**Hand-over note: 40 mm cooling fan for a 1U server**

The customer builds 1U servers with a row of small fans across the chassis. They need a 40 mm axial fan, 500,000 a year. Each fan serves one slice of the board.

**Air**
- Carry off 100 W with a 15 °C rise in air temperature, against 150 Pa from the packed chassis.
- Their purchasing sheet also asks for 24 CFM in free air.

**Fit**
- Tray pocket for a standard 40 x 40 mm fan body, 28 mm deep, open at one side for the leads.
- M3 screws or rubber pins on a 32 mm square. The panel opening is 38 mm.
- At most 45 g, because the tray is thin sheet.

**Electrical**
- 12 V from a three-pin header: 2.54 mm pitch, 0.64 mm square pins, in the order ground, supply, speed signal. It can give 0.7 A.
- Two speed pulses a turn.
- A separate 0.64 mm pin on the main board carries a 25 kHz speed command. With that pin left open, the fan must run at full speed.

**Duty**
- Day and night for five years, in clean indoor air of 0 to 60 °C.
- It must start unattended from wherever the rotor stopped.

**Cost**
- Works cost aim: 3.50 euros, with leads and plugs. The customer buys on price once the airflow is proven.

**Our side**
We are a plastics and small-motor maker. Our tool room builds tools that open and slide in straight lines. It does not build cores that unscrew or collapse.

**Design reasoning**

## What the heat and the tray ask

Air carries 100 W at a 15 °C rise when the flow is 100 / (1.2 × 1005 × 15) = 5.5 l/s. That is the working point, at 150 Pa; in 60 °C air, at 1.06 kg/m³, it becomes 6.3 l/s. The free-air figure of 24 CFM is 11.3 l/s.

The mechanical loads are small. Even 300 Pa over the whole bore pushes the rotor toward the inlet with only 0.34 N. A thumb on the hub during handling is worse, so the rotor needs a firm stop.

## One diameter shared by air and motor

The motor sits inside the hub, so every millimetre it takes is lost to the air. With the magnet outside the coils, the radius adds up as core 8.8, gap 0.3, magnet 0.9 as pressed in, steel cup 0.75, glue 0.15 and hub wall 0.9 mm. The hub comes to 23.6 mm across.

| Choice | Taken | Alternative | Why it loses |
|---|---|---|---|
| Hub | 23.6 mm: 685 mm² of passage, 16.5 m/s at 24 CFM | 28 mm | 507 mm² and 22 m/s; the air's dynamic pressure rises from 163 to 298 Pa |
| | | 20 mm | The slots shrink from 2.65 to 0.85 mm deep, less than the 1.3 mm that their two liners take |
| Motor | Single phase, one bridge of four switches | Three phase | Six switches and more connections, against the cost aim |
| Magnet | Rubber-bonded ferrite | Neodymium | Dearer; the teeth already carry 1.3 T, so more flux needs wider teeth and leaves less copper |
| Bearings | Two ball bearings | Oil-filled sleeves | The oil has to last five years in 60 °C air |
| Base supports | Seven curved vanes | Plain struts | The swirl's pressure is lost |
| Frame | Glass-filled PBT | Aluminium | About 13 g becomes 23 g (estimate), and the fan about 49 g |

## Blades, vanes and straight tools

At about 14,200 rpm (estimate) the blades move at 22.5 m/s at mid-span. Making 150 Pa there needs a swirl of 150 / (1.2 × 22.5) = 5.6 m/s, which holds 19 Pa. The vanes recover part of it.

Five blades and seven vanes share no factor, so only one blade at a time lines up with a vane.

Each blade sweeps 62° at the tip out of a 72° pitch. Seen along the axis there is a 10° gap, and two straight-pulling mould halves can meet between the blades. The vanes do not overlap either.

The tip gap is 0.39 mm at the outlet end and 0.56 mm where the inlet flare begins. The difference is the bore's draft.

## A motor that starts from anywhere

Two pulses a turn call for two pole pairs, so the magnet has four poles and the core four teeth. One Hall latch gives both the speed signal and the switching.

A single-phase motor has dead points. Each pole shoe therefore falls away by 0.2 mm toward one end, which parks the rotor beside the dead point.

The core is 7 mm high with 2 mm teeth: 18 µWb / (2 × 7 mm²) = 1.3 T. Coils of 64 turns would hold the fan to about 13,000 rpm and 22 CFM. The 24 CFM asks for 13,000 × 24 / 22 = 14,200 rpm, where the blades take 1.3 times the power, 3.4 W.

Four coils of 56 turns in series give 4 × 473 Hz × 224 × 18 µWb = 7.6 V of mean back-voltage at 14,200 rpm, so the winding draws 3.4 / 7.6 = 0.45 A. Its resistance takes 0.45 × 5.7 = 2.6 V. Of the 12 V, 1.8 V is left for the bridge and the reversals, against 1.6 V with 64 turns. That is cold copper: at 116 °C its 7.8 Ω take 3.5 V, so the speed must be worked out hot, and the turns set by it. Twice the turns would need 15 V from a 12 V supply. The wire is 0.16 mm, and 56 turns of it fill no more of the slot than 64 of 0.15 mm.

The winding has 5.7 Ω, so a blocked rotor would draw 12 / 5.7 = 2.1 A. The bridge chip therefore limits the winding to 0.73 A. Blocked, the winding then takes 0.73² × 5.7 / 12 = 0.25 A from the supply, plus the chips' losses. That is 3.0 W of heat with no air moving, against 1.2 W in running, and a blocked fan could burn. The controller's program must therefore cut the drive when the Hall latch has not switched for 0.5 s, and retry after 5 s. The winding's mean heat is then 3.0 × 0.5 / 5.5 = 0.27 W. The model does not yet contain that program or the board's parts. The parts must be laid out, the program written, and a test in 60 °C air must prove both, before release.

## A rotor without rattle

A brass tube holds a 3 x 7 x 3 mm bearing in each end, with 12.7 mm between their centres. A spring between hub and inlet bearing, and a clip behind the outlet bearing, load both toward the tube's inner shoulders.

The spring is 0.35 mm wire, 4 mm outside, with three active coils: 70,000 × 0.35⁴ / (8 × 3.65³ × 3) = 0.90 N/mm. Pressed from 5.4 to 3 mm, it gives 2.2 N, well above the air's thrust.

A pushed hub meets the motor base after 0.5 mm. The shaft's tip is then still 0.2 mm clear of the label.

## Heights that set themselves

The driver board rests on the boss round the tube, and the lower insulator's collar rests on the board. That puts the core 10 mm above the outlet face without a gauge. Two pins 90° apart let the board, parts downward, fit at one angle only, which keeps the Hall latch in its place.

## Pieces and how they are made

| Piece | Material | Process | What it asks of the shape |
|---|---|---|---|
| Frame | PBT-GF30 V0 | Moulded round the tube, four slides | Drafted bore, 0.95 mm vanes |
| Impeller | PBT-GF30 V0 | Moulded round the shaft, gated at the nose | Hub filled out under each blade |
| Bearing tube | Brass C360 | Turned, knurled | Seats open to both ends |
| Shaft | Stainless steel 420 | Headed, knurled, grooved, hardened, ground | Knurl smaller than the journal |
| Rotor cup | Steel DC01, zinc plated | Deep drawn, pierced | One R4 shoulder |
| Laminations, 14 | M400-50A, 0.5 mm | Progressive die | Pegs that lock the pack |
| Insulators, 2 | PA6 V0 | Moulded | Drafted liners |
| Pins, 2 | Brass C260, tinned | Headed, knurled | One shoulder |
| Board | FR4, 0.8 mm | Panel, machine placed | 9 mm hole clears the tube |
| Spring | Stainless steel 304 | Coiled | Clear of solid length |
| Label | PET | Die cut | 0.1 mm recess |

Moulding round the tube and the shaft saves two pressing steps on every fan. Bearings, clip, magnet, wire, leads, plugs and adhesive are bought.

## Order of assembly

1. Mould the frame round the tube and the impeller round the shaft.
2. Press the pins into the lower insulator, fit both insulators to the core, wind it, and solder on the board with its leads.
3. Glue the stator to the tube. Hook the leads in the flange slot and fix them with epoxy.
4. Glue in a bearing from each end.
5. Glue the cup into the hub and press in the magnet. Balance the rotor with putty on the 1 mm ledge below the magnet and in the cup's top corner.
6. Put on the spring, insert the rotor, and slide the clip on from behind.
7. Test, close the clip's well with the label, and latch the leads' crimped contacts into the plugs.

## Check against the brief

| Target | Verdict |
|---|---|
| 5.5 l/s at 150 Pa | To be tested, as must 6.3 l/s in 60 °C air; estimate 203 Pa at 7.0 l/s |
| 24 CFM in free air | To be tested; estimate 22 × 14,200 / 13,000 = 24 CFM with coils of 56 turns |
| Pocket 40 x 40 x 28 mm | Met: 40 x 40 x 28 mm |
| M3 on a 32 mm square, 38 mm panel opening | Met: holes 3.5 mm at the waist, 3.8 mm at the mouths; the opening clears the 37 mm impeller but covers the edge of the inlet flare; rubber pins must reach through 28 mm and are to be tried |
| 45 g | Met: 39 g as drawn; 6 g are left for the board's parts and the putty, which are not drawn |
| Header and control pin | Met: three ways at 2.54 mm, and a separate single way |
| 0.7 A | To be tested; rated 0.6 A, estimate 0.59 A mean in run-up; peaks can reach the bridge's 0.73 A, so its limit must come below 0.7 A or the customer must allow them |
| Two pulses a turn | To be tested with the controller's program; the four-pole magnet gives the latch two cycles a turn |
| 25 kHz command, full speed if open | To be tested with the controller's program |
| Starts from any position | To be tested; at the current limit 56 turns push an eighth less than 64 would |
| Five years, 0 to 60 °C | To be tested; the bearing grease decides, and its life over 43,800 h at the bearings' heat must be worked out |
| Straight-moving tools | Met: 10° between blades, 0.6° of draft in the bore, four straight slides |
| 3.50 euros | Not costed, and must be before release; served by the single-phase drive, the ferrite magnet and moulding round the inserts |
| 500,000 a year | Not shown; the tools' cavities and cycle times are still to be set |

Weak spots, open where unproven:
- The type name carries 24 CFM and 280 Pa. Neither is proven, and the estimate leaves the flow no reserve; short of either, the name must change.
- The wire runs hot: about 0.45 A / 0.0201 mm² = 22 A/mm². In 60 °C air the board may reach an estimated 116 °C, so its parts are of 125 °C grade. The 9 °C between them must be proven on the first fans.
- A separate controller and bridge need more parts than a one-chip driver.
- The bridge has a small supply capacitor. Each reversal lifts its voltage to an estimated 13 to 15 V, and a suppressor guards it. The bridge's full current is only calculated so far; the first boards must prove it.
- The sense of rotation depends on the winding's sense and must be confirmed on the first fan.
- PA6 melts near 220 °C, so soldering at the pins must be quick.
- A small step ahead of each blade's root keeps a sharp inside corner.
- Nothing seals the motor against water.

design.py (build123d, millimetres) builds the pieces and their assembly, and ends with product, the parts list, where each made piece names the folder of its shop programs. Its other words: bodies: what moves as one, the first standing still; joins: how the copies of a body hold; joints: a tree, each at 0 in the pose drawn; springs: their two ends; cables: drawn only; order: each copy with the way it comes from, and how far; show: about six seconds of the product at work; part_of: the larger machine; in_place: wound, tied or threaded where it sits; yearly: how many are made in a year; spec: the ratings, loads, sizes and flows of such a product; tools: tool points with their payload.

FILE: design.py
import functools
import math

from build123d import *

# Pieces are built about z, the fan's axis. Heights named _Z count from the outlet face.

# Frame: standard "fan 40" face, M3 screws or rubber pins on a 32 square
SIDE, DEPTH, CORNER_R, FLANGE, EDGE_R = 40, 28, 3.5, 3.8, 0.25
HOLE_PITCH, HOLE_D, HOLE_MOUTH, POST_R = 32, 3.5, 3.8, 3.2  # 3.5 clear all through, so that draft widens the mouths
BORE_R, DUCT_R, FLARE_R, FLARE_H = 18.8, 20.2, 20.7, 3
FLARE_SIDE = 38.3  # leaves a land wide enough to fill
PAD_W, PAD_SINK, PAD_BEVEL = 10.4, 0.1, 1.5
MARK_D, MARK_DEEP, MARK_AT = 2.4, 0.15, (18.3, -12.8)
DRAFT, STEP, SHUT_OFF = math.tan(math.radians(0.6)), 0.05, 3.5  # STEP: where the two draws of a wall meet; SHUT_OFF: degrees, where steel shuts on steel
SLOT_Y, SLOT_L, SLOT_MOUTH, SLOT_LIP, SLOT_LAND, CHANNEL_W, CHANNEL_H = -11.3, 5, 1.8, 0.8, 0.5, 2.6, 2.4
VANES, VANE_AT, VANE_T, VANE_H, VANE_LEAN, VANE_WAY = 7, 13, 0.95, 6.9, 1.5, 43  # vanes thick enough to fill
VANE_ARC = [(10, 3), (15.5, -8.5), (22, -27)]  # radius and angle along the outlet edge
DAB, DAB_AT = (7, 4.4, 3), (-16.2, -11)  # the adhesive on the leads, an even blob
BASE_R, RECESS_D, LABEL_D, LABEL_T = 11.7, 20.4, 20, 0.1
RIM_T, FLOOR_Z, BOSS_R, BOSS_FOOT, WELL_R, NOTCH_AT, NOTCH_W = 0.9, 1.3, 6.2, 1.7, 5.5, 243, 3.2  # inside of the motor base
WEB_T, WEB_Z, RELIEF_W = 0.8, 3.5, 2.2  # webs from the vanes to the boss, and its reliefs for the pins

# Bearings (683ZZ), tube, shaft and clip (DIN 6799 1.9)
BEARING_BORE, BEARING_D, BEARING_W, INNER_D = 3, 7, 3, 4.3
SHAFT_D, SEAT_D = BEARING_BORE - 0.01, BEARING_D + 0.02  # the inner rings slide under the spring; the outer rings are glued
TUBE_Z, TUBE_L, TUBE_D, TUBE_BORE, FOOT_D, FOOT_L, TUBE_GRIP = 2.3, 15.7, 8.6, 6.2, 9.4, 2.5, 3.5  # the boss closes over the foot
KEY_W, KEY_D, BREAK = 0.8, 8.8, 0.15
SHAFT_Z, SHAFT_L, SHAFT_END, GROOVE_D, GROOVE_W = 0.8, 24.5, 0.3, 1.9, 0.55  # a hub that is pressed in meets the base before the tip meets the label
KNURL_D, KNURL_L, NECK_D, NECK_W = 2.9, 3, 2.6, 0.7  # the knurl stays under the journal, which is ground centreless
CLIP_D, CLIP_T, CLIP_GAP = 4.5, 0.5, 1.65
SPRING_D, SPRING_WIRE, SPRING_COILS, SPRING_FREE, SPRING_L = 4, 0.35, 3, 5.4, 3

# Board and stator: four coils in series, 18 uWb a pole (1.3 T in tooth and yoke)
BOARD_D, BOARD_HOLE, BOARD_T, PIN_HOLE, LEAD_HOLE = 21, 9, 0.8, 0.8, 0.7  # the pins locate the board; its hole clears the tube
POLES, SHEETS, SHEET_T, CORE_Z = 4, 14, 0.5, 10
CORE_R, SHOE_R, YOKE_R, CORE_BORE, TOOTH_W, SLOT_W, SLOT_CORNER, GAP_TAPER = 8.8, 8, 5.35, 8.65, 2, 1.6, 0.3, 0.2
PEG_D, PEG_H, PEG_R, PEG_GRIP = 1, 0.25, 5.25, 0.02  # half-sheared pegs, which lock the sheets into a pack
LINER_T, LINER_H, PLAY, PLATE_R, COLLAR_R, COLLAR_BORE, CHEEK_T, CHEEK_H, CHEEK_W = 0.65, 3.4, 0.05, 8.3, 5.9, 8.8, 0.8, 2.1, 7.2
COIL_T, TURNS, COPPER_D, WIRE_D, WINDING_OHMS = 2, 56, 0.16, 0.18, 5.7
PIN_R, PIN_AT = 5.6, (315, 45)  # in the collar, behind two neighbouring slots, so that the board fits one way only
PIN_D, PIN_END, PIN_TAIL, PIN_IN, PIN_GRIP, SHOULDER_D, SHOULDER_T = 0.6, 0.1, 0.6, 1.3, 0.04, 1, 0.25
PIN_POST_D, WRAP_L, WRAP_W = 1.7, 1.3, 3  # WRAP: the room between post and board, where the wire's end is wound on
LEAD_D, LEAD_R, LEAD_AT = 1, 8.9, {"blue": 225, "black": 237, "red": 249, "yellow": 261}
# in the plugs' order: side and layer in the channel, place in the slot, height where it leaves the fan
LEAD_WAY = {"black": (1, 0, (-18.7, -11), 9.6), "red": (-1, 1, (-17.9, -12.3), 11.6), "blue": (1, 1, (-18.8, -12), 10.6), "yellow": (-1, 0, (-18.7, -13.1), 8.6)}

# Rotor; its own heights count from the hub's rim
ROTOR_Z, ROTOR_AT = 7.4, 50
HUB_R, HUB_H, DOME_H, NOSE_R = 11.8, 19.6, 8.5, 7.4
GATE_D, DIMPLE_D, DIMPLE_DEEP, TAG, TAG_R = 1, 2.7, 0.2, (2.2, 1.5), 5.7
BLADES, TIP_R, BLADE_CORNER, EDGE_T, BLADE_T, ROOT_FILLET = 5, 18.5, 0.9, 0.7, 1.1, 0.7
ROOT = (HUB_R, -5, 50, 16, 14.5, 0.55)  # radius, angle of the leading edge, sweep, its height, drop, camber
TIP = (TIP_R, 0, 62, 19, 17.5, 0.45)  # drop and camber of the blade's rear half
HUB_WALL, NOSE_T, HUB_BOSS_R, RIB_T = 0.9, 1.2, 2.95, 0.8  # the hub's bore closes in on the cup's shoulder and centres it
CUP_R, CUP_T, CUP_H, CUP_SHOULDER, CUP_HOLE = 10.75, 0.75, 15.1, 4, 6  # the wall carries the magnet's flux from pole to pole
MAGNET_D, MAGNET_BORE, MAGNET_H, LEDGE = 20.1, 18.2, 10, 1  # pressed in up to the cup's shoulder; the ledge under it takes balancing putty

# Plug for the 3-pin fan header (Molex KK 254: 2.54 pitch, 0.64 square pins): ground, supply, speed
PLUG, WAYS, WAY, PLUG_AT = (8.1, 12.8, 4.8), 3, 2.54, (-62, -12, 0)
LOCK_FACE, RAMP_H = 1.5, 0.7  # from the contacts; the header's lock wall stands 2.3 from its pins
KEY_RIB, PIN_WAY, LEAD_IN = (0.8, 7, 1.2), 1, 0.2
WIRE_WAY, BARB_WINDOW = (1.8, 3), (1.2, 4)
CONTROL_AT = (PLUG_AT[0] + 3 * WAY, PLUG_AT[1], 0)  # the fourth lead ends in a single-way housing; left unplugged, the fan runs at full speed

BOARD_Z = TUBE_Z + TUBE_GRIP
COLLAR_H, PIN_L = CORE_Z - BOARD_Z - BOARD_T, PIN_TAIL + BOARD_T + WRAP_L + PIN_IN
CORE_H, COIL_R = SHEETS * SHEET_T, (YOKE_R + SHOE_R) / 2
SPRING_Z = TUBE_Z + TUBE_L
GROOVE_AT, NECK_AT = TUBE_Z - CLIP_T - SHAFT_Z, SHAFT_L - KNURL_L - NECK_W
HUB_BOSS_H = SPRING_Z + SPRING_L - ROTOR_Z
MARKS = [Vector(MARK_AT).rotate(Axis.Z, 90 * k) for k in range(4)]
FOOT = (Align.CENTER, Align.CENTER, Align.MIN)


def polar(r, angle, z=0):
    return Vector(r, 0, z).rotate(Axis.Z, angle)


def turned(*points):
    """A solid of revolution about z, from (radius, height) points."""
    with BuildPart() as solid:
        with BuildSketch(Plane.XZ):
            Polygon(*points, align=None)
        revolve(axis=Axis.Z)
    return solid.part


def sleeve(outer, bore, height):
    with BuildPart() as piece:
        with BuildSketch():
            Circle(outer / 2)
            if bore:
                Circle(bore / 2, mode=Mode.SUBTRACT)
        extrude(amount=height)
    return piece.part


def around(shape, count, start=0):
    return [Rot(0, 0, start + k * 360 / count) * shape for k in range(count)]


def vanes(beside=False):
    """The guide vanes, which lean against the swirl; or the wedge of air beside each that is drawn toward the inlet."""
    arc, way, sections = [polar(*p) for p in VANE_ARC], polar(1, VANE_WAY), []
    for s in (-0.05, 0.5, 1.05):
        middle = -VANE_LEAN * s * (0.4 + 0.6 * s)
        sides = (middle, 1.2 + 0.3 * s) if beside else (middle - VANE_T / 2, middle + VANE_T / 2)
        a, b = ([p + way * side + Vector(0, 0, s * VANE_H) for p in arc] for side in sides)
        sections.append(Wire([Edge.make_three_point_arc(*a), Edge.make_line(a[2], b[2]), Edge.make_three_point_arc(*b[::-1]), Edge.make_line(b[0], a[0])]))
    return around(Solid.make_loft(sections), VANES, VANE_AT)


def mouth(inner, outer):
    """A stretch of the air passage that flares into the corners, clear of the sides and the screw posts."""
    with BuildPart() as air:
        add(turned(*inner, *outer))
        Box(FLARE_SIDE, FLARE_SIDE, 3 * DEPTH, mode=Mode.INTERSECT)
        with GridLocations(HOLE_PITCH, HOLE_PITCH, 2, 2):
            Cylinder(POST_R, 3 * DEPTH, mode=Mode.SUBTRACT)
    return air.part


def lead_notch():
    """The way for the leads through the rim of the motor base."""
    with BuildPart() as notch:
        with BuildSketch(Plane.XY.offset(FLOOR_Z)):
            with PolarLocations(BASE_R - RIM_T / 2, 1, NOTCH_AT):
                Rectangle(2 * RIM_T, NOTCH_W)
        extrude(amount=VANE_H, taper=-SHUT_OFF)
    return notch.part


def base_room():
    """The hollow of the motor base, round the tube's boss and a web from each vane; two reliefs take the pins' tails."""
    taper = VANE_H * DRAFT
    wall = BASE_R - RIM_T - taper
    with BuildPart() as room:
        add(turned((0, BOARD_Z), (BOSS_R, BOARD_Z), (BOSS_R + taper, FLOOR_Z + BOSS_FOOT), (BOSS_R + BOSS_FOOT, FLOOR_Z),
                   (wall - taper, FLOOR_Z), (wall, VANE_H), (0, VANE_H)))
        with BuildSketch(Plane.XY.offset(WEB_Z)):
            with PolarLocations(BASE_R - BOSS_R / 2, VANES, VANE_AT):
                Rectangle(BOSS_R, WEB_T)
        extrude(amount=-WEB_Z, taper=-1, mode=Mode.SUBTRACT)
        for at in PIN_AT:
            with BuildSketch(Plane.XY.offset(TUBE_Z + FOOT_L)):
                with PolarLocations(PIN_R, 1, at):
                    Rectangle(2 * RELIEF_W, RELIEF_W)
            extrude(amount=BOARD_T + TUBE_GRIP - FOOT_L, taper=-2)
    return room.part


@functools.cache
def frame_outside():
    """Two flanges, and between them the duct with its four pads and four screw posts."""
    pad = SIDE / 2 - PAD_SINK
    with BuildPart() as flange:
        add(turned((0, 0), (SIDE, 0), (SIDE, FLANGE - 0.4), (BORE_R, FLANGE), (0, FLANGE)))
        with BuildSketch():
            RectangleRounded(SIDE, SIDE, CORNER_R)
        extrude(amount=FLANGE, mode=Mode.INTERSECT)
        fillet(flange.edges().group_by(Axis.Z)[0], EDGE_R)
    with BuildPart() as body:
        with BuildSketch(Plane.XY.offset(FLANGE / 2)):
            Circle(DUCT_R)
            Rectangle(2 * pad, 2 * pad, mode=Mode.INTERSECT)
            with PolarLocations(pad - PAD_BEVEL / 2, 4):
                Trapezoid(PAD_W + 2 * PAD_BEVEL, PAD_BEVEL, 45, rotation=-90)
            for angle in (45, -45):
                SlotCenterToCenter(HOLE_PITCH * math.sqrt(2), 2 * POST_R, rotation=angle)
        extrude(amount=DEPTH - FLANGE)
        add([flange.part, Location((0, 0, DEPTH), (180, 0, 0)) * flange.part])
    return body.part


@functools.cache
def make_frame():
    taper, throat, lip = VANE_H * DRAFT, DEPTH - FLARE_H, SLOT_LIP - SIDE / 2
    rim, bore = BASE_R - taper, BORE_R + taper
    with BuildPart() as air:
        add(mouth([(rim - STEP, VANE_H), (rim - STEP - taper, 0)], [(FLARE_R, 0), (bore + 2 * STEP, FLARE_H), (bore + STEP, VANE_H)]))
        add(vanes(beside=True), mode=Mode.SUBTRACT)
        add(turned((BASE_R, 0), (BORE_R, 0), (bore, VANE_H), (rim, VANE_H)))
        add(vanes(), mode=Mode.SUBTRACT)
    with BuildPart() as frame:
        add(frame_outside())
        # duct, outlet and vanes
        add(mouth([(0, DEPTH), (0, VANE_H)], [(bore, VANE_H), (BORE_R + throat * DRAFT, throat), (FLARE_R, DEPTH)]), mode=Mode.SUBTRACT)
        add(air.part, mode=Mode.SUBTRACT)
        # motor base: room for the board, boss round the tube, well for the clip, recess for the label
        add(base_room(), mode=Mode.SUBTRACT)
        add(turned((0, 0), (WELL_R, 0), (WELL_R - taper, TUBE_Z), (0, TUBE_Z)), mode=Mode.SUBTRACT)
        Cylinder(RECESS_D / 2, LABEL_T, align=FOOT, mode=Mode.SUBTRACT)
        add(Pos(0, 0, TUBE_Z) * tube_outside(), mode=Mode.SUBTRACT)
        add(lead_notch(), mode=Mode.SUBTRACT)
        with GridLocations(HOLE_PITCH, HOLE_PITCH, 2, 2):
            add(turned((0, 0), (HOLE_MOUTH / 2, 0), (HOLE_D / 2, DEPTH / 2), (HOLE_MOUTH / 2, DEPTH), (0, DEPTH)), mode=Mode.SUBTRACT)
        # lead slot with two lips in each flange, and the channel to it in the outlet face
        with BuildSketch() as slot:
            with Locations((lip, SLOT_Y)):
                Rectangle(SLOT_L, SLOT_L, align=(Align.MIN, Align.CENTER))
            Circle(FLARE_R + SLOT_LAND, mode=Mode.SUBTRACT)
            Rectangle(2 * SIDE, 2 * POST_R + 0.2, rotation=45, mode=Mode.SUBTRACT)
            fillet(slot.vertices().filter_by_position(Axis.X, lip - 0.01, lip + 0.01).sort_by(Axis.Y)[0], 0.3)
            with Locations((lip, SLOT_Y)):
                Rectangle(2 * SLOT_LIP + 0.4, SLOT_MOUTH)
            Circle(FLARE_R + SLOT_LAND, mode=Mode.SUBTRACT)
        extrude(amount=DEPTH, mode=Mode.SUBTRACT)
        with Locations((lip + 0.4, SLOT_Y)):
            Box(6, CHANNEL_W, CHANNEL_H, align=(Align.MIN, Align.CENTER, Align.MIN), mode=Mode.SUBTRACT)
        # seven ejector marks in the inlet face, four gate dimples in the outlet face
        with BuildSketch(Plane.XY.offset(DEPTH)):
            with Locations(*MARKS, *((m.X, -m.Y) for m in MARKS if m.X > -HOLE_PITCH / 2)):
                Circle(MARK_D / 2)
        extrude(amount=-MARK_DEEP, mode=Mode.SUBTRACT)
        with Locations(*MARKS):
            add(sleeve(MARK_D, GATE_D, DIMPLE_DEEP), mode=Mode.SUBTRACT)
    return frame.part


def tube_outside():
    """A knurled foot with a groove that keys it into the base, and the stator's seat."""
    foot, key, seat, low = FOOT_D / 2, KEY_D / 2, TUBE_D / 2, (FOOT_L - KEY_W) / 2
    return turned((0, 0), (foot, 0), (foot, low), (key, low), (key, low + KEY_W), (foot, low + KEY_W), (foot, FOOT_L),
                  (seat, FOOT_L), (seat, TUBE_L - BREAK), (seat - BREAK, TUBE_L), (0, TUBE_L))


def make_tube():
    with BuildPart() as tube:
        add(tube_outside())
        Cylinder(TUBE_BORE / 2, TUBE_L, align=FOOT, mode=Mode.SUBTRACT)
        with Locations((0, 0, 0), (0, 0, TUBE_L)):
            Cylinder(SEAT_D / 2, 2 * BEARING_W, mode=Mode.SUBTRACT)
        mouths = tube.edges().filter_by(GeomType.CIRCLE).filter_by(lambda e: abs(e.radius - SEAT_D / 2) < 0.01).sort_by(Axis.Z)
        chamfer([mouths[0], mouths[-1]], BREAK)
    return tube.part


def make_shaft():
    """A ground journal with the clip's groove; a neck and a knurl key it into the hub."""
    with BuildPart() as shaft:
        Cylinder(SHAFT_D / 2, SHAFT_L - KNURL_L, align=FOOT)
        with Locations((0, 0, SHAFT_L - KNURL_L)):
            Cylinder(KNURL_D / 2, KNURL_L, align=FOOT)
        ends = shaft.edges().filter_by(GeomType.CIRCLE).sort_by(Axis.Z)
        chamfer([ends[0], ends[-1]], SHAFT_END)
        for root, at, wide in ((GROOVE_D, GROOVE_AT, GROOVE_W), (NECK_D, NECK_AT, NECK_W)):
            add(Pos(0, 0, at) * sleeve(2 * SHAFT_D, root, wide), mode=Mode.SUBTRACT)
    return shaft.part


def blade_point(line, u):
    """The place on the root or tip line at the share u of the chord, and the blade's thickness along z there."""
    r, lead, sweep, height, drop, camber = line
    slope = drop * (1 - camber + 2 * camber * u) / (r * math.radians(sweep))
    thick = EDGE_T + (BLADE_T - EDGE_T) * 4 * u * (1 - u)
    return polar(r, lead - sweep * u, height - drop * u * (1 - camber + camber * u)), thick * math.hypot(1, slope)


def blade_span(u, side=0):
    """The line across the blade at the share u of the chord, from inside the hub to past the tip: on its front (1), middle or back (-1)."""
    (root, root_t), (tip, tip_t) = blade_point(ROOT, u), blade_point(TIP, u)
    return root - (tip - root) * 0.35 + (0, 0, side * root_t / 2), tip + (tip - root) * 0.3 + (0, 0, side * tip_t / 2)


def blade_loft(under=False):
    """A blade, larger than its outline; or all that lies under its middle surface, with sides that lean outward."""
    lean, sections = math.tan(math.radians(SHUT_OFF)), []
    for u in (-0.06, 0.15, 0.37, 0.59, 0.81, 1.03):
        down = Vector(lean, lean * (1 - 2 * u), -1).rotate(Axis.Z, -TIP[2] * u)
        top = blade_span(u, 0 if under else 1)
        bottom = [p + down * (p.Z + 2) for p in top] if under else blade_span(u, -1)
        sections.append(Wire.make_polygon([*top, *bottom[::-1]]))
    return Solid.make_loft(sections)


def root_fillet(hub, side):
    """The fillet between the hub and a blade's front (1) or back (-1), which runs out toward both edges."""
    sections = []
    for u in (0.02, 0.08, 0.2, 0.35, 0.5, 0.65, 0.8, 0.92, 0.98):
        root, tip = blade_span(u, side)
        corner, normal = hub.find_intersection_points(Axis(tip, root - tip))[0]
        span, size = (tip - root).normalized(), ROOT_FILLET * (4 * u * (1 - u)) ** 0.25
        wall = normal.cross(Vector(0, 0, side).cross(span)).normalized() * (blade_point(ROOT, u)[1] / BLADE_T)
        a, b = corner + span * size - wall * STEP, corner + wall * size - span * STEP
        sections.append(Wire([Edge.make_bezier(a, corner, b), *Wire.make_polygon([b, corner - (span + wall) * 3 * STEP, a], close=False).edges()]))
    return Solid.make_loft(sections)


@functools.cache
def blade():
    (a, b), (d, c) = ([Vector(*list(blade_point(line, u)[0])[:2]) for line in (ROOT, TIP)] for u in (0, 1))
    with BuildPart() as one:
        with BuildSketch() as plan:
            with BuildLine():
                Polyline(b, a - (b - a) * 0.3, d - (c - d) * 0.3, c)
                RadiusArc(c, b, -TIP_R)
            make_face()
            fillet(plan.vertices().sort_by_distance((0, 0, 0))[-2:], BLADE_CORNER)
        extrude(amount=HUB_H, dir=(0, 0, 1))
        add(blade_loft(), mode=Mode.INTERSECT)
        fillet(one.faces().sort_by(SortBy.AREA)[-2:].sort_by(Axis.Z)[-1].edges(), EDGE_R)
    return one.part


def dome(wall=0, nose=0, draft=DRAFT):
    """The hub's outside, or the room that lies a wall inside it."""
    r, top, waist = HUB_R - wall, HUB_H - nose, HUB_H - DOME_H
    with BuildPart() as solid:
        with BuildSketch(Plane.XZ):
            with BuildLine():
                side = Polyline((NOSE_R - wall / 2, top), (0, top), (0, 0), (r, 0), (r - waist * draft, waist))
                TangentArc(side @ 1, side @ 0, tangent=side % 1)
            make_face()
        revolve(axis=Axis.Z)
    return solid.part


def hub_fill():
    """Under each blade the hub is filled out to this cone, which draws toward the rim."""
    return turned((0, 0), (HUB_R + STEP, 0), (HUB_R + STEP + 1.5 * HUB_H * DRAFT, HUB_H), (0, HUB_H))


@functools.cache
def hub_room():
    """The hollow of the hub, with the shaft's boss and the ribs that the cup seats on."""
    with BuildPart() as room:
        add(dome(HUB_WALL, NOSE_T, 1.25 * DRAFT))
        add(turned((0, HUB_BOSS_H), (HUB_BOSS_R, HUB_BOSS_H), (HUB_BOSS_R + 0.1, HUB_H), (0, HUB_H)), mode=Mode.SUBTRACT)
        with BuildSketch(Plane.XY.offset(CUP_H)):
            with PolarLocations(HUB_R / 2 + 1, BLADES):
                Rectangle(HUB_R - 2.4, RIB_T)
        extrude(amount=HUB_H - CUP_H, taper=-1, mode=Mode.SUBTRACT)
    return room.part


def nose_marks():
    """The dimple round the gate, and the small rectangular recess."""
    with BuildPart() as marks:
        with BuildSketch(Plane.XY.offset(HUB_H)):
            Circle(DIMPLE_D / 2)
            Circle(GATE_D / 2, mode=Mode.SUBTRACT)
            with Locations((-TAG_R, 0)):
                RectangleRounded(*TAG, 0.3)
        extrude(amount=-DIMPLE_DEEP)
    return marks.part


@functools.cache
def make_impeller():
    with BuildPart() as impeller:
        add(dome())
        add(around(blade_loft(under=True) & hub_fill(), BLADES))
        add(around(blade(), BLADES))
        add(around(root_fillet(dome(), 1), BLADES) + around(root_fillet(hub_fill(), -1), BLADES))
        add([hub_room(), nose_marks()], mode=Mode.SUBTRACT)
        add(Pos(0, 0, SHAFT_Z - ROTOR_Z) * make_shaft(), mode=Mode.SUBTRACT)
    return impeller.part


def cup_form(inset):
    """The cup as a solid, its shoulder rounded to fit under the dome: its outside, or with one thickness of inset its inside."""
    with BuildPart() as form:
        Cylinder(CUP_R - inset, CUP_H - inset, align=FOOT)
        fillet(form.edges().sort_by(Axis.Z)[-1], CUP_SHOULDER - inset)
    return form.part

def make_cup():
    with BuildPart() as cup:
        add(cup_form(0))
        add(cup_form(CUP_T), mode=Mode.SUBTRACT)
        Cylinder(CUP_HOLE / 2, CUP_H, align=FOOT, mode=Mode.SUBTRACT)
    return cup.part


def slots(inset, opening):
    """The four winding slots and their openings, drawn in by inset."""
    with BuildSketch() as plan:
        Circle(SHOE_R - inset)
        Circle(YOKE_R + inset, mode=Mode.SUBTRACT)
        with PolarLocations(CORE_R / 2, POLES):
            Rectangle(CORE_R, TOOTH_W + 2 * inset, mode=Mode.SUBTRACT)
        if inset < SLOT_CORNER:
            fillet(plan.vertices(), SLOT_CORNER - inset)
        with PolarLocations(SHOE_R, POLES, 45):
            Rectangle(2.4, opening)
    return plan.sketch

def core_outline():
    """Each shoe falls away toward one end, so that the rotor parks off its dead point."""
    with BuildSketch() as plan:
        with BuildLine():
            for at in range(0, 360, 360 // POLES):
                ThreePointArc(polar(CORE_R - GAP_TAPER, at - 45), polar(CORE_R - GAP_TAPER / 2, at), polar(CORE_R, at + 45))
                Line(polar(CORE_R, at + 45), polar(CORE_R - GAP_TAPER, at + 45))
        make_face()
    return plan.sketch


def make_lamination():
    """A peg at the root of each tooth grips in the pit of the next sheet."""
    with BuildPart() as sheet:
        with BuildSketch():
            add(core_outline())
            Circle(CORE_BORE / 2, mode=Mode.SUBTRACT)
            add(slots(0, SLOT_W), mode=Mode.SUBTRACT)
        extrude(amount=SHEET_T)
        with PolarLocations(PEG_R, POLES):
            Cylinder(PEG_D / 2, SHEET_T + PEG_H, align=FOOT)
            Cylinder((PEG_D - PEG_GRIP) / 2, PEG_H, align=FOOT, mode=Mode.SUBTRACT)
    return sheet.part


def insulator(collar_h):
    """An end plate on z = 0, with liners half way down the slots, and a collar and four cheeks that keep the wire in."""
    window, bore, high = slots(LINER_T, SLOT_W + 0.2), COLLAR_BORE / 2, LINER_T + CHEEK_H
    with BuildPart() as cheek:
        with BuildSketch(Plane.YZ):
            with Locations((0, LINER_T)):
                RectangleRounded(CHEEK_W, 2 * CHEEK_H, COIL_T)
        extrude(amount=PLATE_R)
        add(Pos(0, 0, LINER_T) * sleeve(2 * PLATE_R, 2 * (PLATE_R - CHEEK_T), high), mode=Mode.INTERSECT)
    with BuildPart() as half:
        with BuildSketch():
            Circle(PLATE_R)
            add(window, mode=Mode.SUBTRACT)
        extrude(amount=LINER_T)
        with BuildSketch():
            add(slots(PLAY, SLOT_W))
            add(window, mode=Mode.SUBTRACT)
        extrude(amount=-LINER_H, taper=0.5)
        add(around(cheek.part, POLES))
        add(turned((0, 0), (COLLAR_R, 0), (COLLAR_R - 0.1, collar_h), (0, collar_h)))
        add(turned((0, 0), (bore, 0), (bore + 0.1, collar_h), (0, collar_h)), mode=Mode.SUBTRACT)
    return half.part


def peg_pockets():
    """They take the last sheet's pegs, so that the pack goes in one way up only."""
    with BuildPart() as pockets:
        with PolarLocations(PEG_R - PEG_D / 2, POLES):
            Box(2 * (PEG_D + 0.1), PEG_D + 0.2, PEG_H + PLAY, align=FOOT)
    return pockets.part


def make_upper_insulator():
    with BuildPart() as upper:
        add(insulator(LINER_T + CHEEK_H))
        add(peg_pockets(), mode=Mode.SUBTRACT)
    return upper.part


def make_lower_insulator():
    """Fitted upside down, its collar on the board. The pins stand in blind holes in the collar, which is cut back round them."""
    post = COLLAR_H - WRAP_L
    with BuildPart() as lower:
        add(insulator(COLLAR_H))
        for at in PIN_AT:
            with PolarLocations(PIN_R, 1, -at):
                Cylinder(PIN_POST_D / 2, post, align=FOOT)
                with Locations((0, 0, post)):
                    Box(WRAP_W, WRAP_W, WRAP_L, align=FOOT, mode=Mode.SUBTRACT)
                    CounterSinkHole((PIN_D - PIN_GRIP) / 2, PIN_D / 2 + PIN_END, post - LINER_T)
    return lower.part


def make_coil():
    wide, high = TOOTH_W + 2 * LINER_T, CORE_H + 2 * LINER_T
    with BuildPart() as coil:
        with BuildSketch(Plane.YZ):
            RectangleRounded(wide + 2 * COIL_T, high + 2 * COIL_T, COIL_T)
            Rectangle(wide, high, mode=Mode.SUBTRACT)
        extrude(amount=CORE_R)
        with BuildSketch():
            Circle(SHOE_R - LINER_T)
            Circle(YOKE_R + LINER_T, mode=Mode.SUBTRACT)
        extrude(amount=high, both=True, mode=Mode.INTERSECT)
    return coil.part


def make_pin():
    """Knurled where the insulator grips it, and pressed in up to its shoulder."""
    with BuildPart() as pin:
        Cylinder(PIN_D / 2, PIN_L, align=FOOT)
        chamfer(pin.edges().filter_by(GeomType.CIRCLE), PIN_END)
        with Locations((0, 0, PIN_L - PIN_IN - SHOULDER_T)):
            Cylinder(SHOULDER_D / 2, SHOULDER_T, align=FOOT)
    return pin.part


def make_board():
    with BuildPart() as board:
        add(sleeve(BOARD_D, BOARD_HOLE, BOARD_T))
        with Locations(*(polar(PIN_R, at) for at in PIN_AT)):
            Hole(PIN_HOLE / 2)
        with Locations(*(polar(LEAD_R, at) for at in LEAD_AT.values())):
            Hole(LEAD_HOLE / 2)
    return board.part


def make_label():
    return sleeve(LABEL_D, 0, LABEL_T)


def make_dab():
    """The adhesive that fixes the leads in their channel, so that a pull doesn't reach the solder."""
    with BuildPart() as dab:
        with BuildSketch():
            with Locations(DAB_AT):
                SlotOverall(*DAB[:2])
        extrude(amount=DAB[2])
        fillet(dab.edges().filter_by(Plane.XY), 1)
        add(make_frame(), mode=Mode.SUBTRACT)
    return dab.part


def make_spring():
    return sleeve(SPRING_D, SPRING_D - 2 * SPRING_WIRE, SPRING_L)


def make_magnet():
    return sleeve(MAGNET_D, MAGNET_BORE, MAGNET_H)


def make_inner_ring():
    return sleeve(INNER_D, BEARING_BORE, BEARING_W)


def make_outer_ring():
    """With its balls, and its shields sunk 0.3."""
    outer, land, inner = BEARING_D / 2, BEARING_D / 2 - 0.5, INNER_D / 2 + 0.05
    return turned((land, 0), (outer, 0), (outer, BEARING_W), (land, BEARING_W), (land, BEARING_W - 0.3), (inner, BEARING_W - 0.3), (inner, 0.3), (land, 0.3))


def make_clip():
    with BuildPart() as clip:
        with BuildSketch():
            Circle(CLIP_D / 2)
            Circle(GROOVE_D / 2, mode=Mode.SUBTRACT)
            Polygon((0, -CLIP_GAP / 2), (0.8, -CLIP_GAP / 2), (3, -1.8), (3, 1.8), (0.8, CLIP_GAP / 2), (0, CLIP_GAP / 2), align=None, mode=Mode.SUBTRACT)
        extrude(amount=CLIP_T)
    return clip.part


def crimp_housing(wide, high, ways, pins_at, wire_way):
    """The header's pins enter at -y and the leads at +y; each contact's barb latches in a window underneath."""
    long = PLUG[1]
    with BuildPart() as housing:
        Box(wide, long, high, align=FOOT)
        with BuildSketch(Plane.XZ.offset(long / 2)):
            with Locations((0, pins_at)), GridLocations(WAY, 0, ways, 1):
                Rectangle(PIN_WAY, PIN_WAY)
        extrude(amount=-long / 2, mode=Mode.SUBTRACT)
        chamfer([edge for hole in housing.faces().sort_by(Axis.Y)[0].inner_wires() for edge in hole.edges()], LEAD_IN)
        with BuildSketch(Plane.XZ.offset(-long / 2)):
            with Locations((0, high / 2)), GridLocations(WAY, 0, ways, 1):
                Rectangle(*wire_way)
        extrude(amount=2, mode=Mode.SUBTRACT)
        with GridLocations(WAY, 0, ways, 1):
            Box(*BARB_WINDOW, 0.5, align=FOOT, mode=Mode.SUBTRACT)
    return housing.part


def make_plug():
    """A locking ramp between two key ribs, which stand on either side of the header's wall."""
    wide, long, high = PLUG
    with BuildPart() as plug:
        add(crimp_housing(wide, high, WAYS, high - LOCK_FACE, WIRE_WAY))
        with BuildSketch(Plane.YZ):
            with Locations((-long / 2, high)):
                Polygon((0, 0), (3, 0), (2, RAMP_H), (1.4, RAMP_H), align=None)
        extrude(amount=WAY, both=True)
        with Locations((0, 1 - long / 2, high)), GridLocations(wide - KEY_RIB[0], 0, 2, 1):
            Box(*KEY_RIB, align=(Align.CENTER, Align.MIN, Align.MIN))
    return plug.part


def make_control_plug():
    return crimp_housing(WAY, WAY, 1, WAY / 2, (WIRE_WAY[0], WIRE_WAY[0]))


def place(z, angle=0):
    """On the fan's axis, z from the outlet face; the fan stands on a side with its inlet to the front."""
    return Location((0, DEPTH / 2, SIDE / 2), (90, 0, 0)) * Pos(0, 0, z) * Rot(0, 0, angle)


def on_fan(point, way):
    """A cable's point and direction, from the fan's own coordinates."""
    start = (place(0) * Pos(point)).position
    return ["frame", list(start), list((place(0) * Pos(Vector(point) + way)).position - start)]


def lead(number, colour):
    side, layer, (slot_x, slot_y), rise = LEAD_WAY[colour]
    up = layer * LEAD_D
    x, z = (PLUG_AT[0] + (number - 1) * WAY, PLUG[2] / 2) if number < WAYS else (CONTROL_AT[0], WAY / 2)
    return {"d": LEAD_D, "finish": f"{colour} plastic", "through": [
        on_fan(polar(LEAD_R, LEAD_AT[colour], BOARD_Z), (0, 0, -1)),
        on_fan(polar(BASE_R - RIM_T / 2, NOTCH_AT - 3 * side, FLOOR_Z + 0.6 + up), polar(1, NOTCH_AT - 15)),
        on_fan((-15.5, SLOT_Y + side * LEAD_D / 2, 0.7 + up), (-1, 0, 0)),
        on_fan((slot_x, slot_y, FLANGE - 0.6), (0, 0, 1)),
        on_fan((-22, slot_y + 0.5, FLANGE + 1 + up), (-1, 0.2, 0)),
        ["frame", [-30, 8 - up, rise], [-1, 0, 0.25]],
        ["frame", [-46, 14 - up, rise + 4], [-1, 0.7, 0]],
        ["frame", [x - 3, 15, 7 + up], [0, -1, -0.6]],
        ["frame", [x, PLUG_AT[1] + PLUG[1] / 2 - 2, z], [0, -1, 0]]]}


def link(at):
    """The winding's way from coil to coil, across the slot at that angle."""
    return {"d": WIRE_D, "finish": "copper", "through": [on_fan(polar(COIL_R, a, CORE_Z + CORE_H + 1), polar(1, a + 90)) for a in (at - 22, at + 22)]}


def tail(at, side):
    """An end of the winding, from its coil down to the pin. Current from the first pin to the second makes the shoe over the Hall latch north."""
    return {"d": WIRE_D, "finish": "copper", "through": [
        on_fan(polar(COIL_R, at + 22 * side, CORE_Z - 1.5), (0, 0, -1)), on_fan(polar(PIN_R, at, BOARD_Z + BOARD_T + WRAP_L / 2), polar(1, at - 90 * side))]}


if __name__ == "__main__":
    lamination, coil, pin = make_lamination(), make_coil(), make_pin()
    inner_ring, outer_ring = make_inner_ring(), make_outer_ring()
    assembly = Compound(children=[
        place(0) * make_frame(),  # Frame-1
        place(TUBE_Z) * make_tube(),  # Bearing tube-1
        place(0) * make_label(),  # Label-1
        place(BOARD_Z) * make_board(),  # Board-1
        *[place(CORE_Z + k * SHEET_T) * lamination for k in range(SHEETS)],  # Lamination
        place(CORE_Z + CORE_H) * make_upper_insulator(),  # Upper insulator-1
        place(CORE_Z) * Rot(180, 0, 0) * make_lower_insulator(),  # Lower insulator-1
        *[place(CORE_Z + CORE_H / 2, k * 360 / POLES) * coil for k in range(POLES)],  # Coil
        *[place(BOARD_Z - PIN_TAIL, at) * Pos(PIN_R, 0, 0) * pin for at in PIN_AT],  # Terminal pin
        *[place(z) * outer_ring for z in (TUBE_Z, SPRING_Z - BEARING_W)],  # Bearing outer ring
        *[place(z) * inner_ring for z in (TUBE_Z, SPRING_Z - BEARING_W)],  # Bearing inner ring
        place(ROTOR_Z, ROTOR_AT) * make_impeller(),  # Impeller-1
        place(SHAFT_Z) * make_shaft(),  # Shaft-1
        place(ROTOR_Z) * make_cup(),  # Rotor cup-1
        place(ROTOR_Z + LEDGE) * make_magnet(),  # Magnet ring-1
        place(SPRING_Z) * make_spring(),  # Preload spring-1
        place(TUBE_Z - CLIP_T) * make_clip(),  # Clip-1
        place(0) * make_dab(),  # Adhesive dab-1
        Pos(PLUG_AT) * make_plug(),  # Plug-1
        Pos(CONTROL_AT) * make_control_plug(),  # Control plug-1
    ])

INLET, OUTLET = [0, -1, 0], [0, 1, 0]
STACK = [f"Lamination-{k + 1}" for k in range(SHEETS)]
COILS = [f"Coil-{k + 1}" for k in range(POLES)]

product = {
    "name": "Server fan 40 x 28, 12 V 7.2 W 24 CFM 280 Pa",
    "yearly": 500000,
    "pieces": {
        "Frame": {"folder": "frame", "material": "PBT-GF30 V0", "finish": "black plastic"},
        "Impeller": {"folder": "impeller", "material": "PBT-GF30 V0", "finish": "black plastic"},
        "Bearing tube": {"folder": "bearing_tube", "material": "brass C360", "finish": "brass"},
        "Shaft": {"folder": "shaft", "material": "stainless steel 420", "finish": "stainless steel"},
        "Rotor cup": {"folder": "rotor_cup", "material": "steel DC01", "finish": "zinc steel"},
        "Lamination": {"folder": "lamination", "material": "electrical steel M400-50A", "finish": "steel"},
        "Upper insulator": {"folder": "upper_insulator", "material": "PA6 V0", "finish": "white plastic"},
        "Lower insulator": {"folder": "lower_insulator", "material": "PA6 V0", "finish": "white plastic"},
        "Terminal pin": {"folder": "terminal_pin", "material": "brass C260", "finish": "tin"},
        "Board": {"folder": "board", "material": "FR4", "finish": "green"},
        "Preload spring": {"folder": "preload_spring", "material": "stainless steel 304", "finish": "stainless steel"},
        "Label": {"folder": "label", "material": "PET", "finish": "white plastic"},
        "Coil": {"bought": f"enamelled copper wire {COPPER_D} mm, {TURNS} turns", "material": "copper", "finish": "copper", "grams": 0.3},
        "Magnet ring": {"bought": f"rubber-bonded ferrite ring magnet {MAGNET_D} x {MAGNET_BORE} x {MAGNET_H}, 4 poles, 0.26 T", "material": "ferrite", "finish": "dark grey plastic", "grams": 2},
        "Bearing outer ring": {"bought": "BEARING 683"},
        "Bearing inner ring": {"bought": "BEARING 683"},
        "Clip": {"bought": "DIN6799 1.9"},
        "Adhesive dab": {"bought": "epoxy resin adhesive", "material": "epoxy resin", "finish": "light grey plastic", "grams": 0.06},
        "Plug": {"bought": "3-way 2.54 mm fan plug with crimp contacts", "material": "PA6", "finish": "#9c4238 plastic", "grams": 0.6},
        "Control plug": {"bought": "1-way 2.54 mm plug with crimp contact", "material": "PA6", "finish": "black plastic", "grams": 0.15},
    },
    # The spring's 2.2 N makes the inner rings and the clip turn with the shaft
    "bodies": {"frame": ["Frame-1"],
               "rotor": ["Impeller-1", "Shaft-1", "Rotor cup-1", "Magnet ring-1", "Preload spring-1", "Clip-1", "Bearing inner ring-1", "Bearing inner ring-2"]},
    "joins": [["Frame-1", "Bearing tube-1", "overmould"], ["Impeller-1", "Shaft-1", "overmould"],
              ["Rotor cup-1", "Impeller-1", "glue"], ["Magnet ring-1", "Rotor cup-1", "press"], ["Label-1", "Frame-1", "glue"], ["Adhesive dab-1", "Frame-1", "glue"],
              *[[*pair, "press"] for pair in zip(STACK, STACK[1:])], *[[sheet, "Bearing tube-1", "glue"] for sheet in STACK],
              *[[coil, f"{end} insulator-1", "tie"] for coil in COILS for end in ("Upper", "Lower")],
              *[[f"Terminal pin-{k}", other, how] for k in (1, 2) for other, how in (("Lower insulator-1", "press"), ("Board-1", "solder"))],
              *[[f"Bearing outer ring-{k}", "Bearing tube-1", "glue"] for k in (1, 2)]],
    # The rotor also gives 0.5 along its axis, against the spring, until the hub meets the base; that has no joint here
    "joints": [{"name": "spin", "type": "hinge", "on": "frame", "moves": "rotor", "at": list(place(0).position), "axis": INLET}],
    "springs": [{"copy": "Preload spring-1", "from": ["rotor", list(place(SPRING_Z).position)], "to": ["rotor", list(place(SPRING_Z + SPRING_L).position)]}],
    "cables": [*(lead(*way) for way in enumerate(LEAD_WAY)), tail(PIN_AT[0], 1), *(link(at) for at in (315, 225, 135)), tail(PIN_AT[1], 1)],
    "order": [
        {"put": ["Bearing tube-1"]}, {"put": ["Frame-1"], "from": OUTLET, "travel": 30},  # moulded round the tube, not slid on
        {"group": "core", "steps": [{"put": [sheet], "from": INLET, "travel": 2} for sheet in STACK]},  # stacked and pressed in the die
        {"group": "stator", "steps": [
            {"put": ["Lower insulator-1"]},
            {"put": ["Terminal pin-1", "Terminal pin-2"], "from": OUTLET, "travel": 8},
            {"put": ["@core"], "from": INLET, "travel": 8},
            {"put": ["Upper insulator-1"], "from": INLET, "travel": 8},
            {"put": COILS, "in_place": "wound"},
            {"put": ["Board-1"], "from": OUTLET, "travel": 8}]},  # with its parts and the four leads soldered on
        {"put": ["@stator"], "from": INLET, "travel": 30},
        {"put": ["Adhesive dab-1"], "in_place": "poured"},
        {"put": ["Bearing outer ring-1", "Bearing inner ring-1"], "from": OUTLET, "travel": 10},
        {"put": ["Bearing outer ring-2", "Bearing inner ring-2"], "from": INLET, "travel": 20},
        {"group": "rotor", "steps": [
            {"put": ["Shaft-1"]}, {"put": ["Impeller-1"], "from": INLET, "travel": 30},  # moulded round the shaft, not slid on
            {"put": ["Rotor cup-1"], "from": OUTLET, "travel": 25},
            {"put": ["Magnet ring-1"], "from": OUTLET, "travel": 20},  # then balanced, by putty on the ledge and in the cup's top corner; it is not drawn
            {"put": ["Preload spring-1"], "from": OUTLET, "travel": 25}]},
        {"put": ["@rotor"], "from": INLET, "travel": 35},
        {"put": ["Clip-1"], "path": [[-3, 0, 0], [0, 6, 0]]},
        {"put": ["Label-1"], "from": OUTLET, "travel": 5},
        {"put": ["Plug-1", "Control plug-1"], "from": INLET, "travel": 15}],  # their contacts are crimped on the leads and latch into them
    "show": [{"move": {"spin": 180}, "seconds": 1.5}, {"move": {"spin": 2880}, "seconds": 4.5, "steady": True}],
    "part_of": "1U server",
    "spec": {"size": [None, None, SIDE], "grams": 39, "volts": 12, "watts": 7.2, "amps": {"Terminal pin-1": 0.6}, "mates": [["Frame-1", "fan 40"]],
             "flows": [{"of": "air", "in": list((place(DEPTH - 1) * Pos(0, 15)).position), "out": list((place(1) * Pos(0, 15)).position)}],
             "air": {"in": INLET, "watts": 100, "rise": 15},
             "swap": {"pull": [0, 0, 1], "grip": "Frame-1", "tools": True}},
}
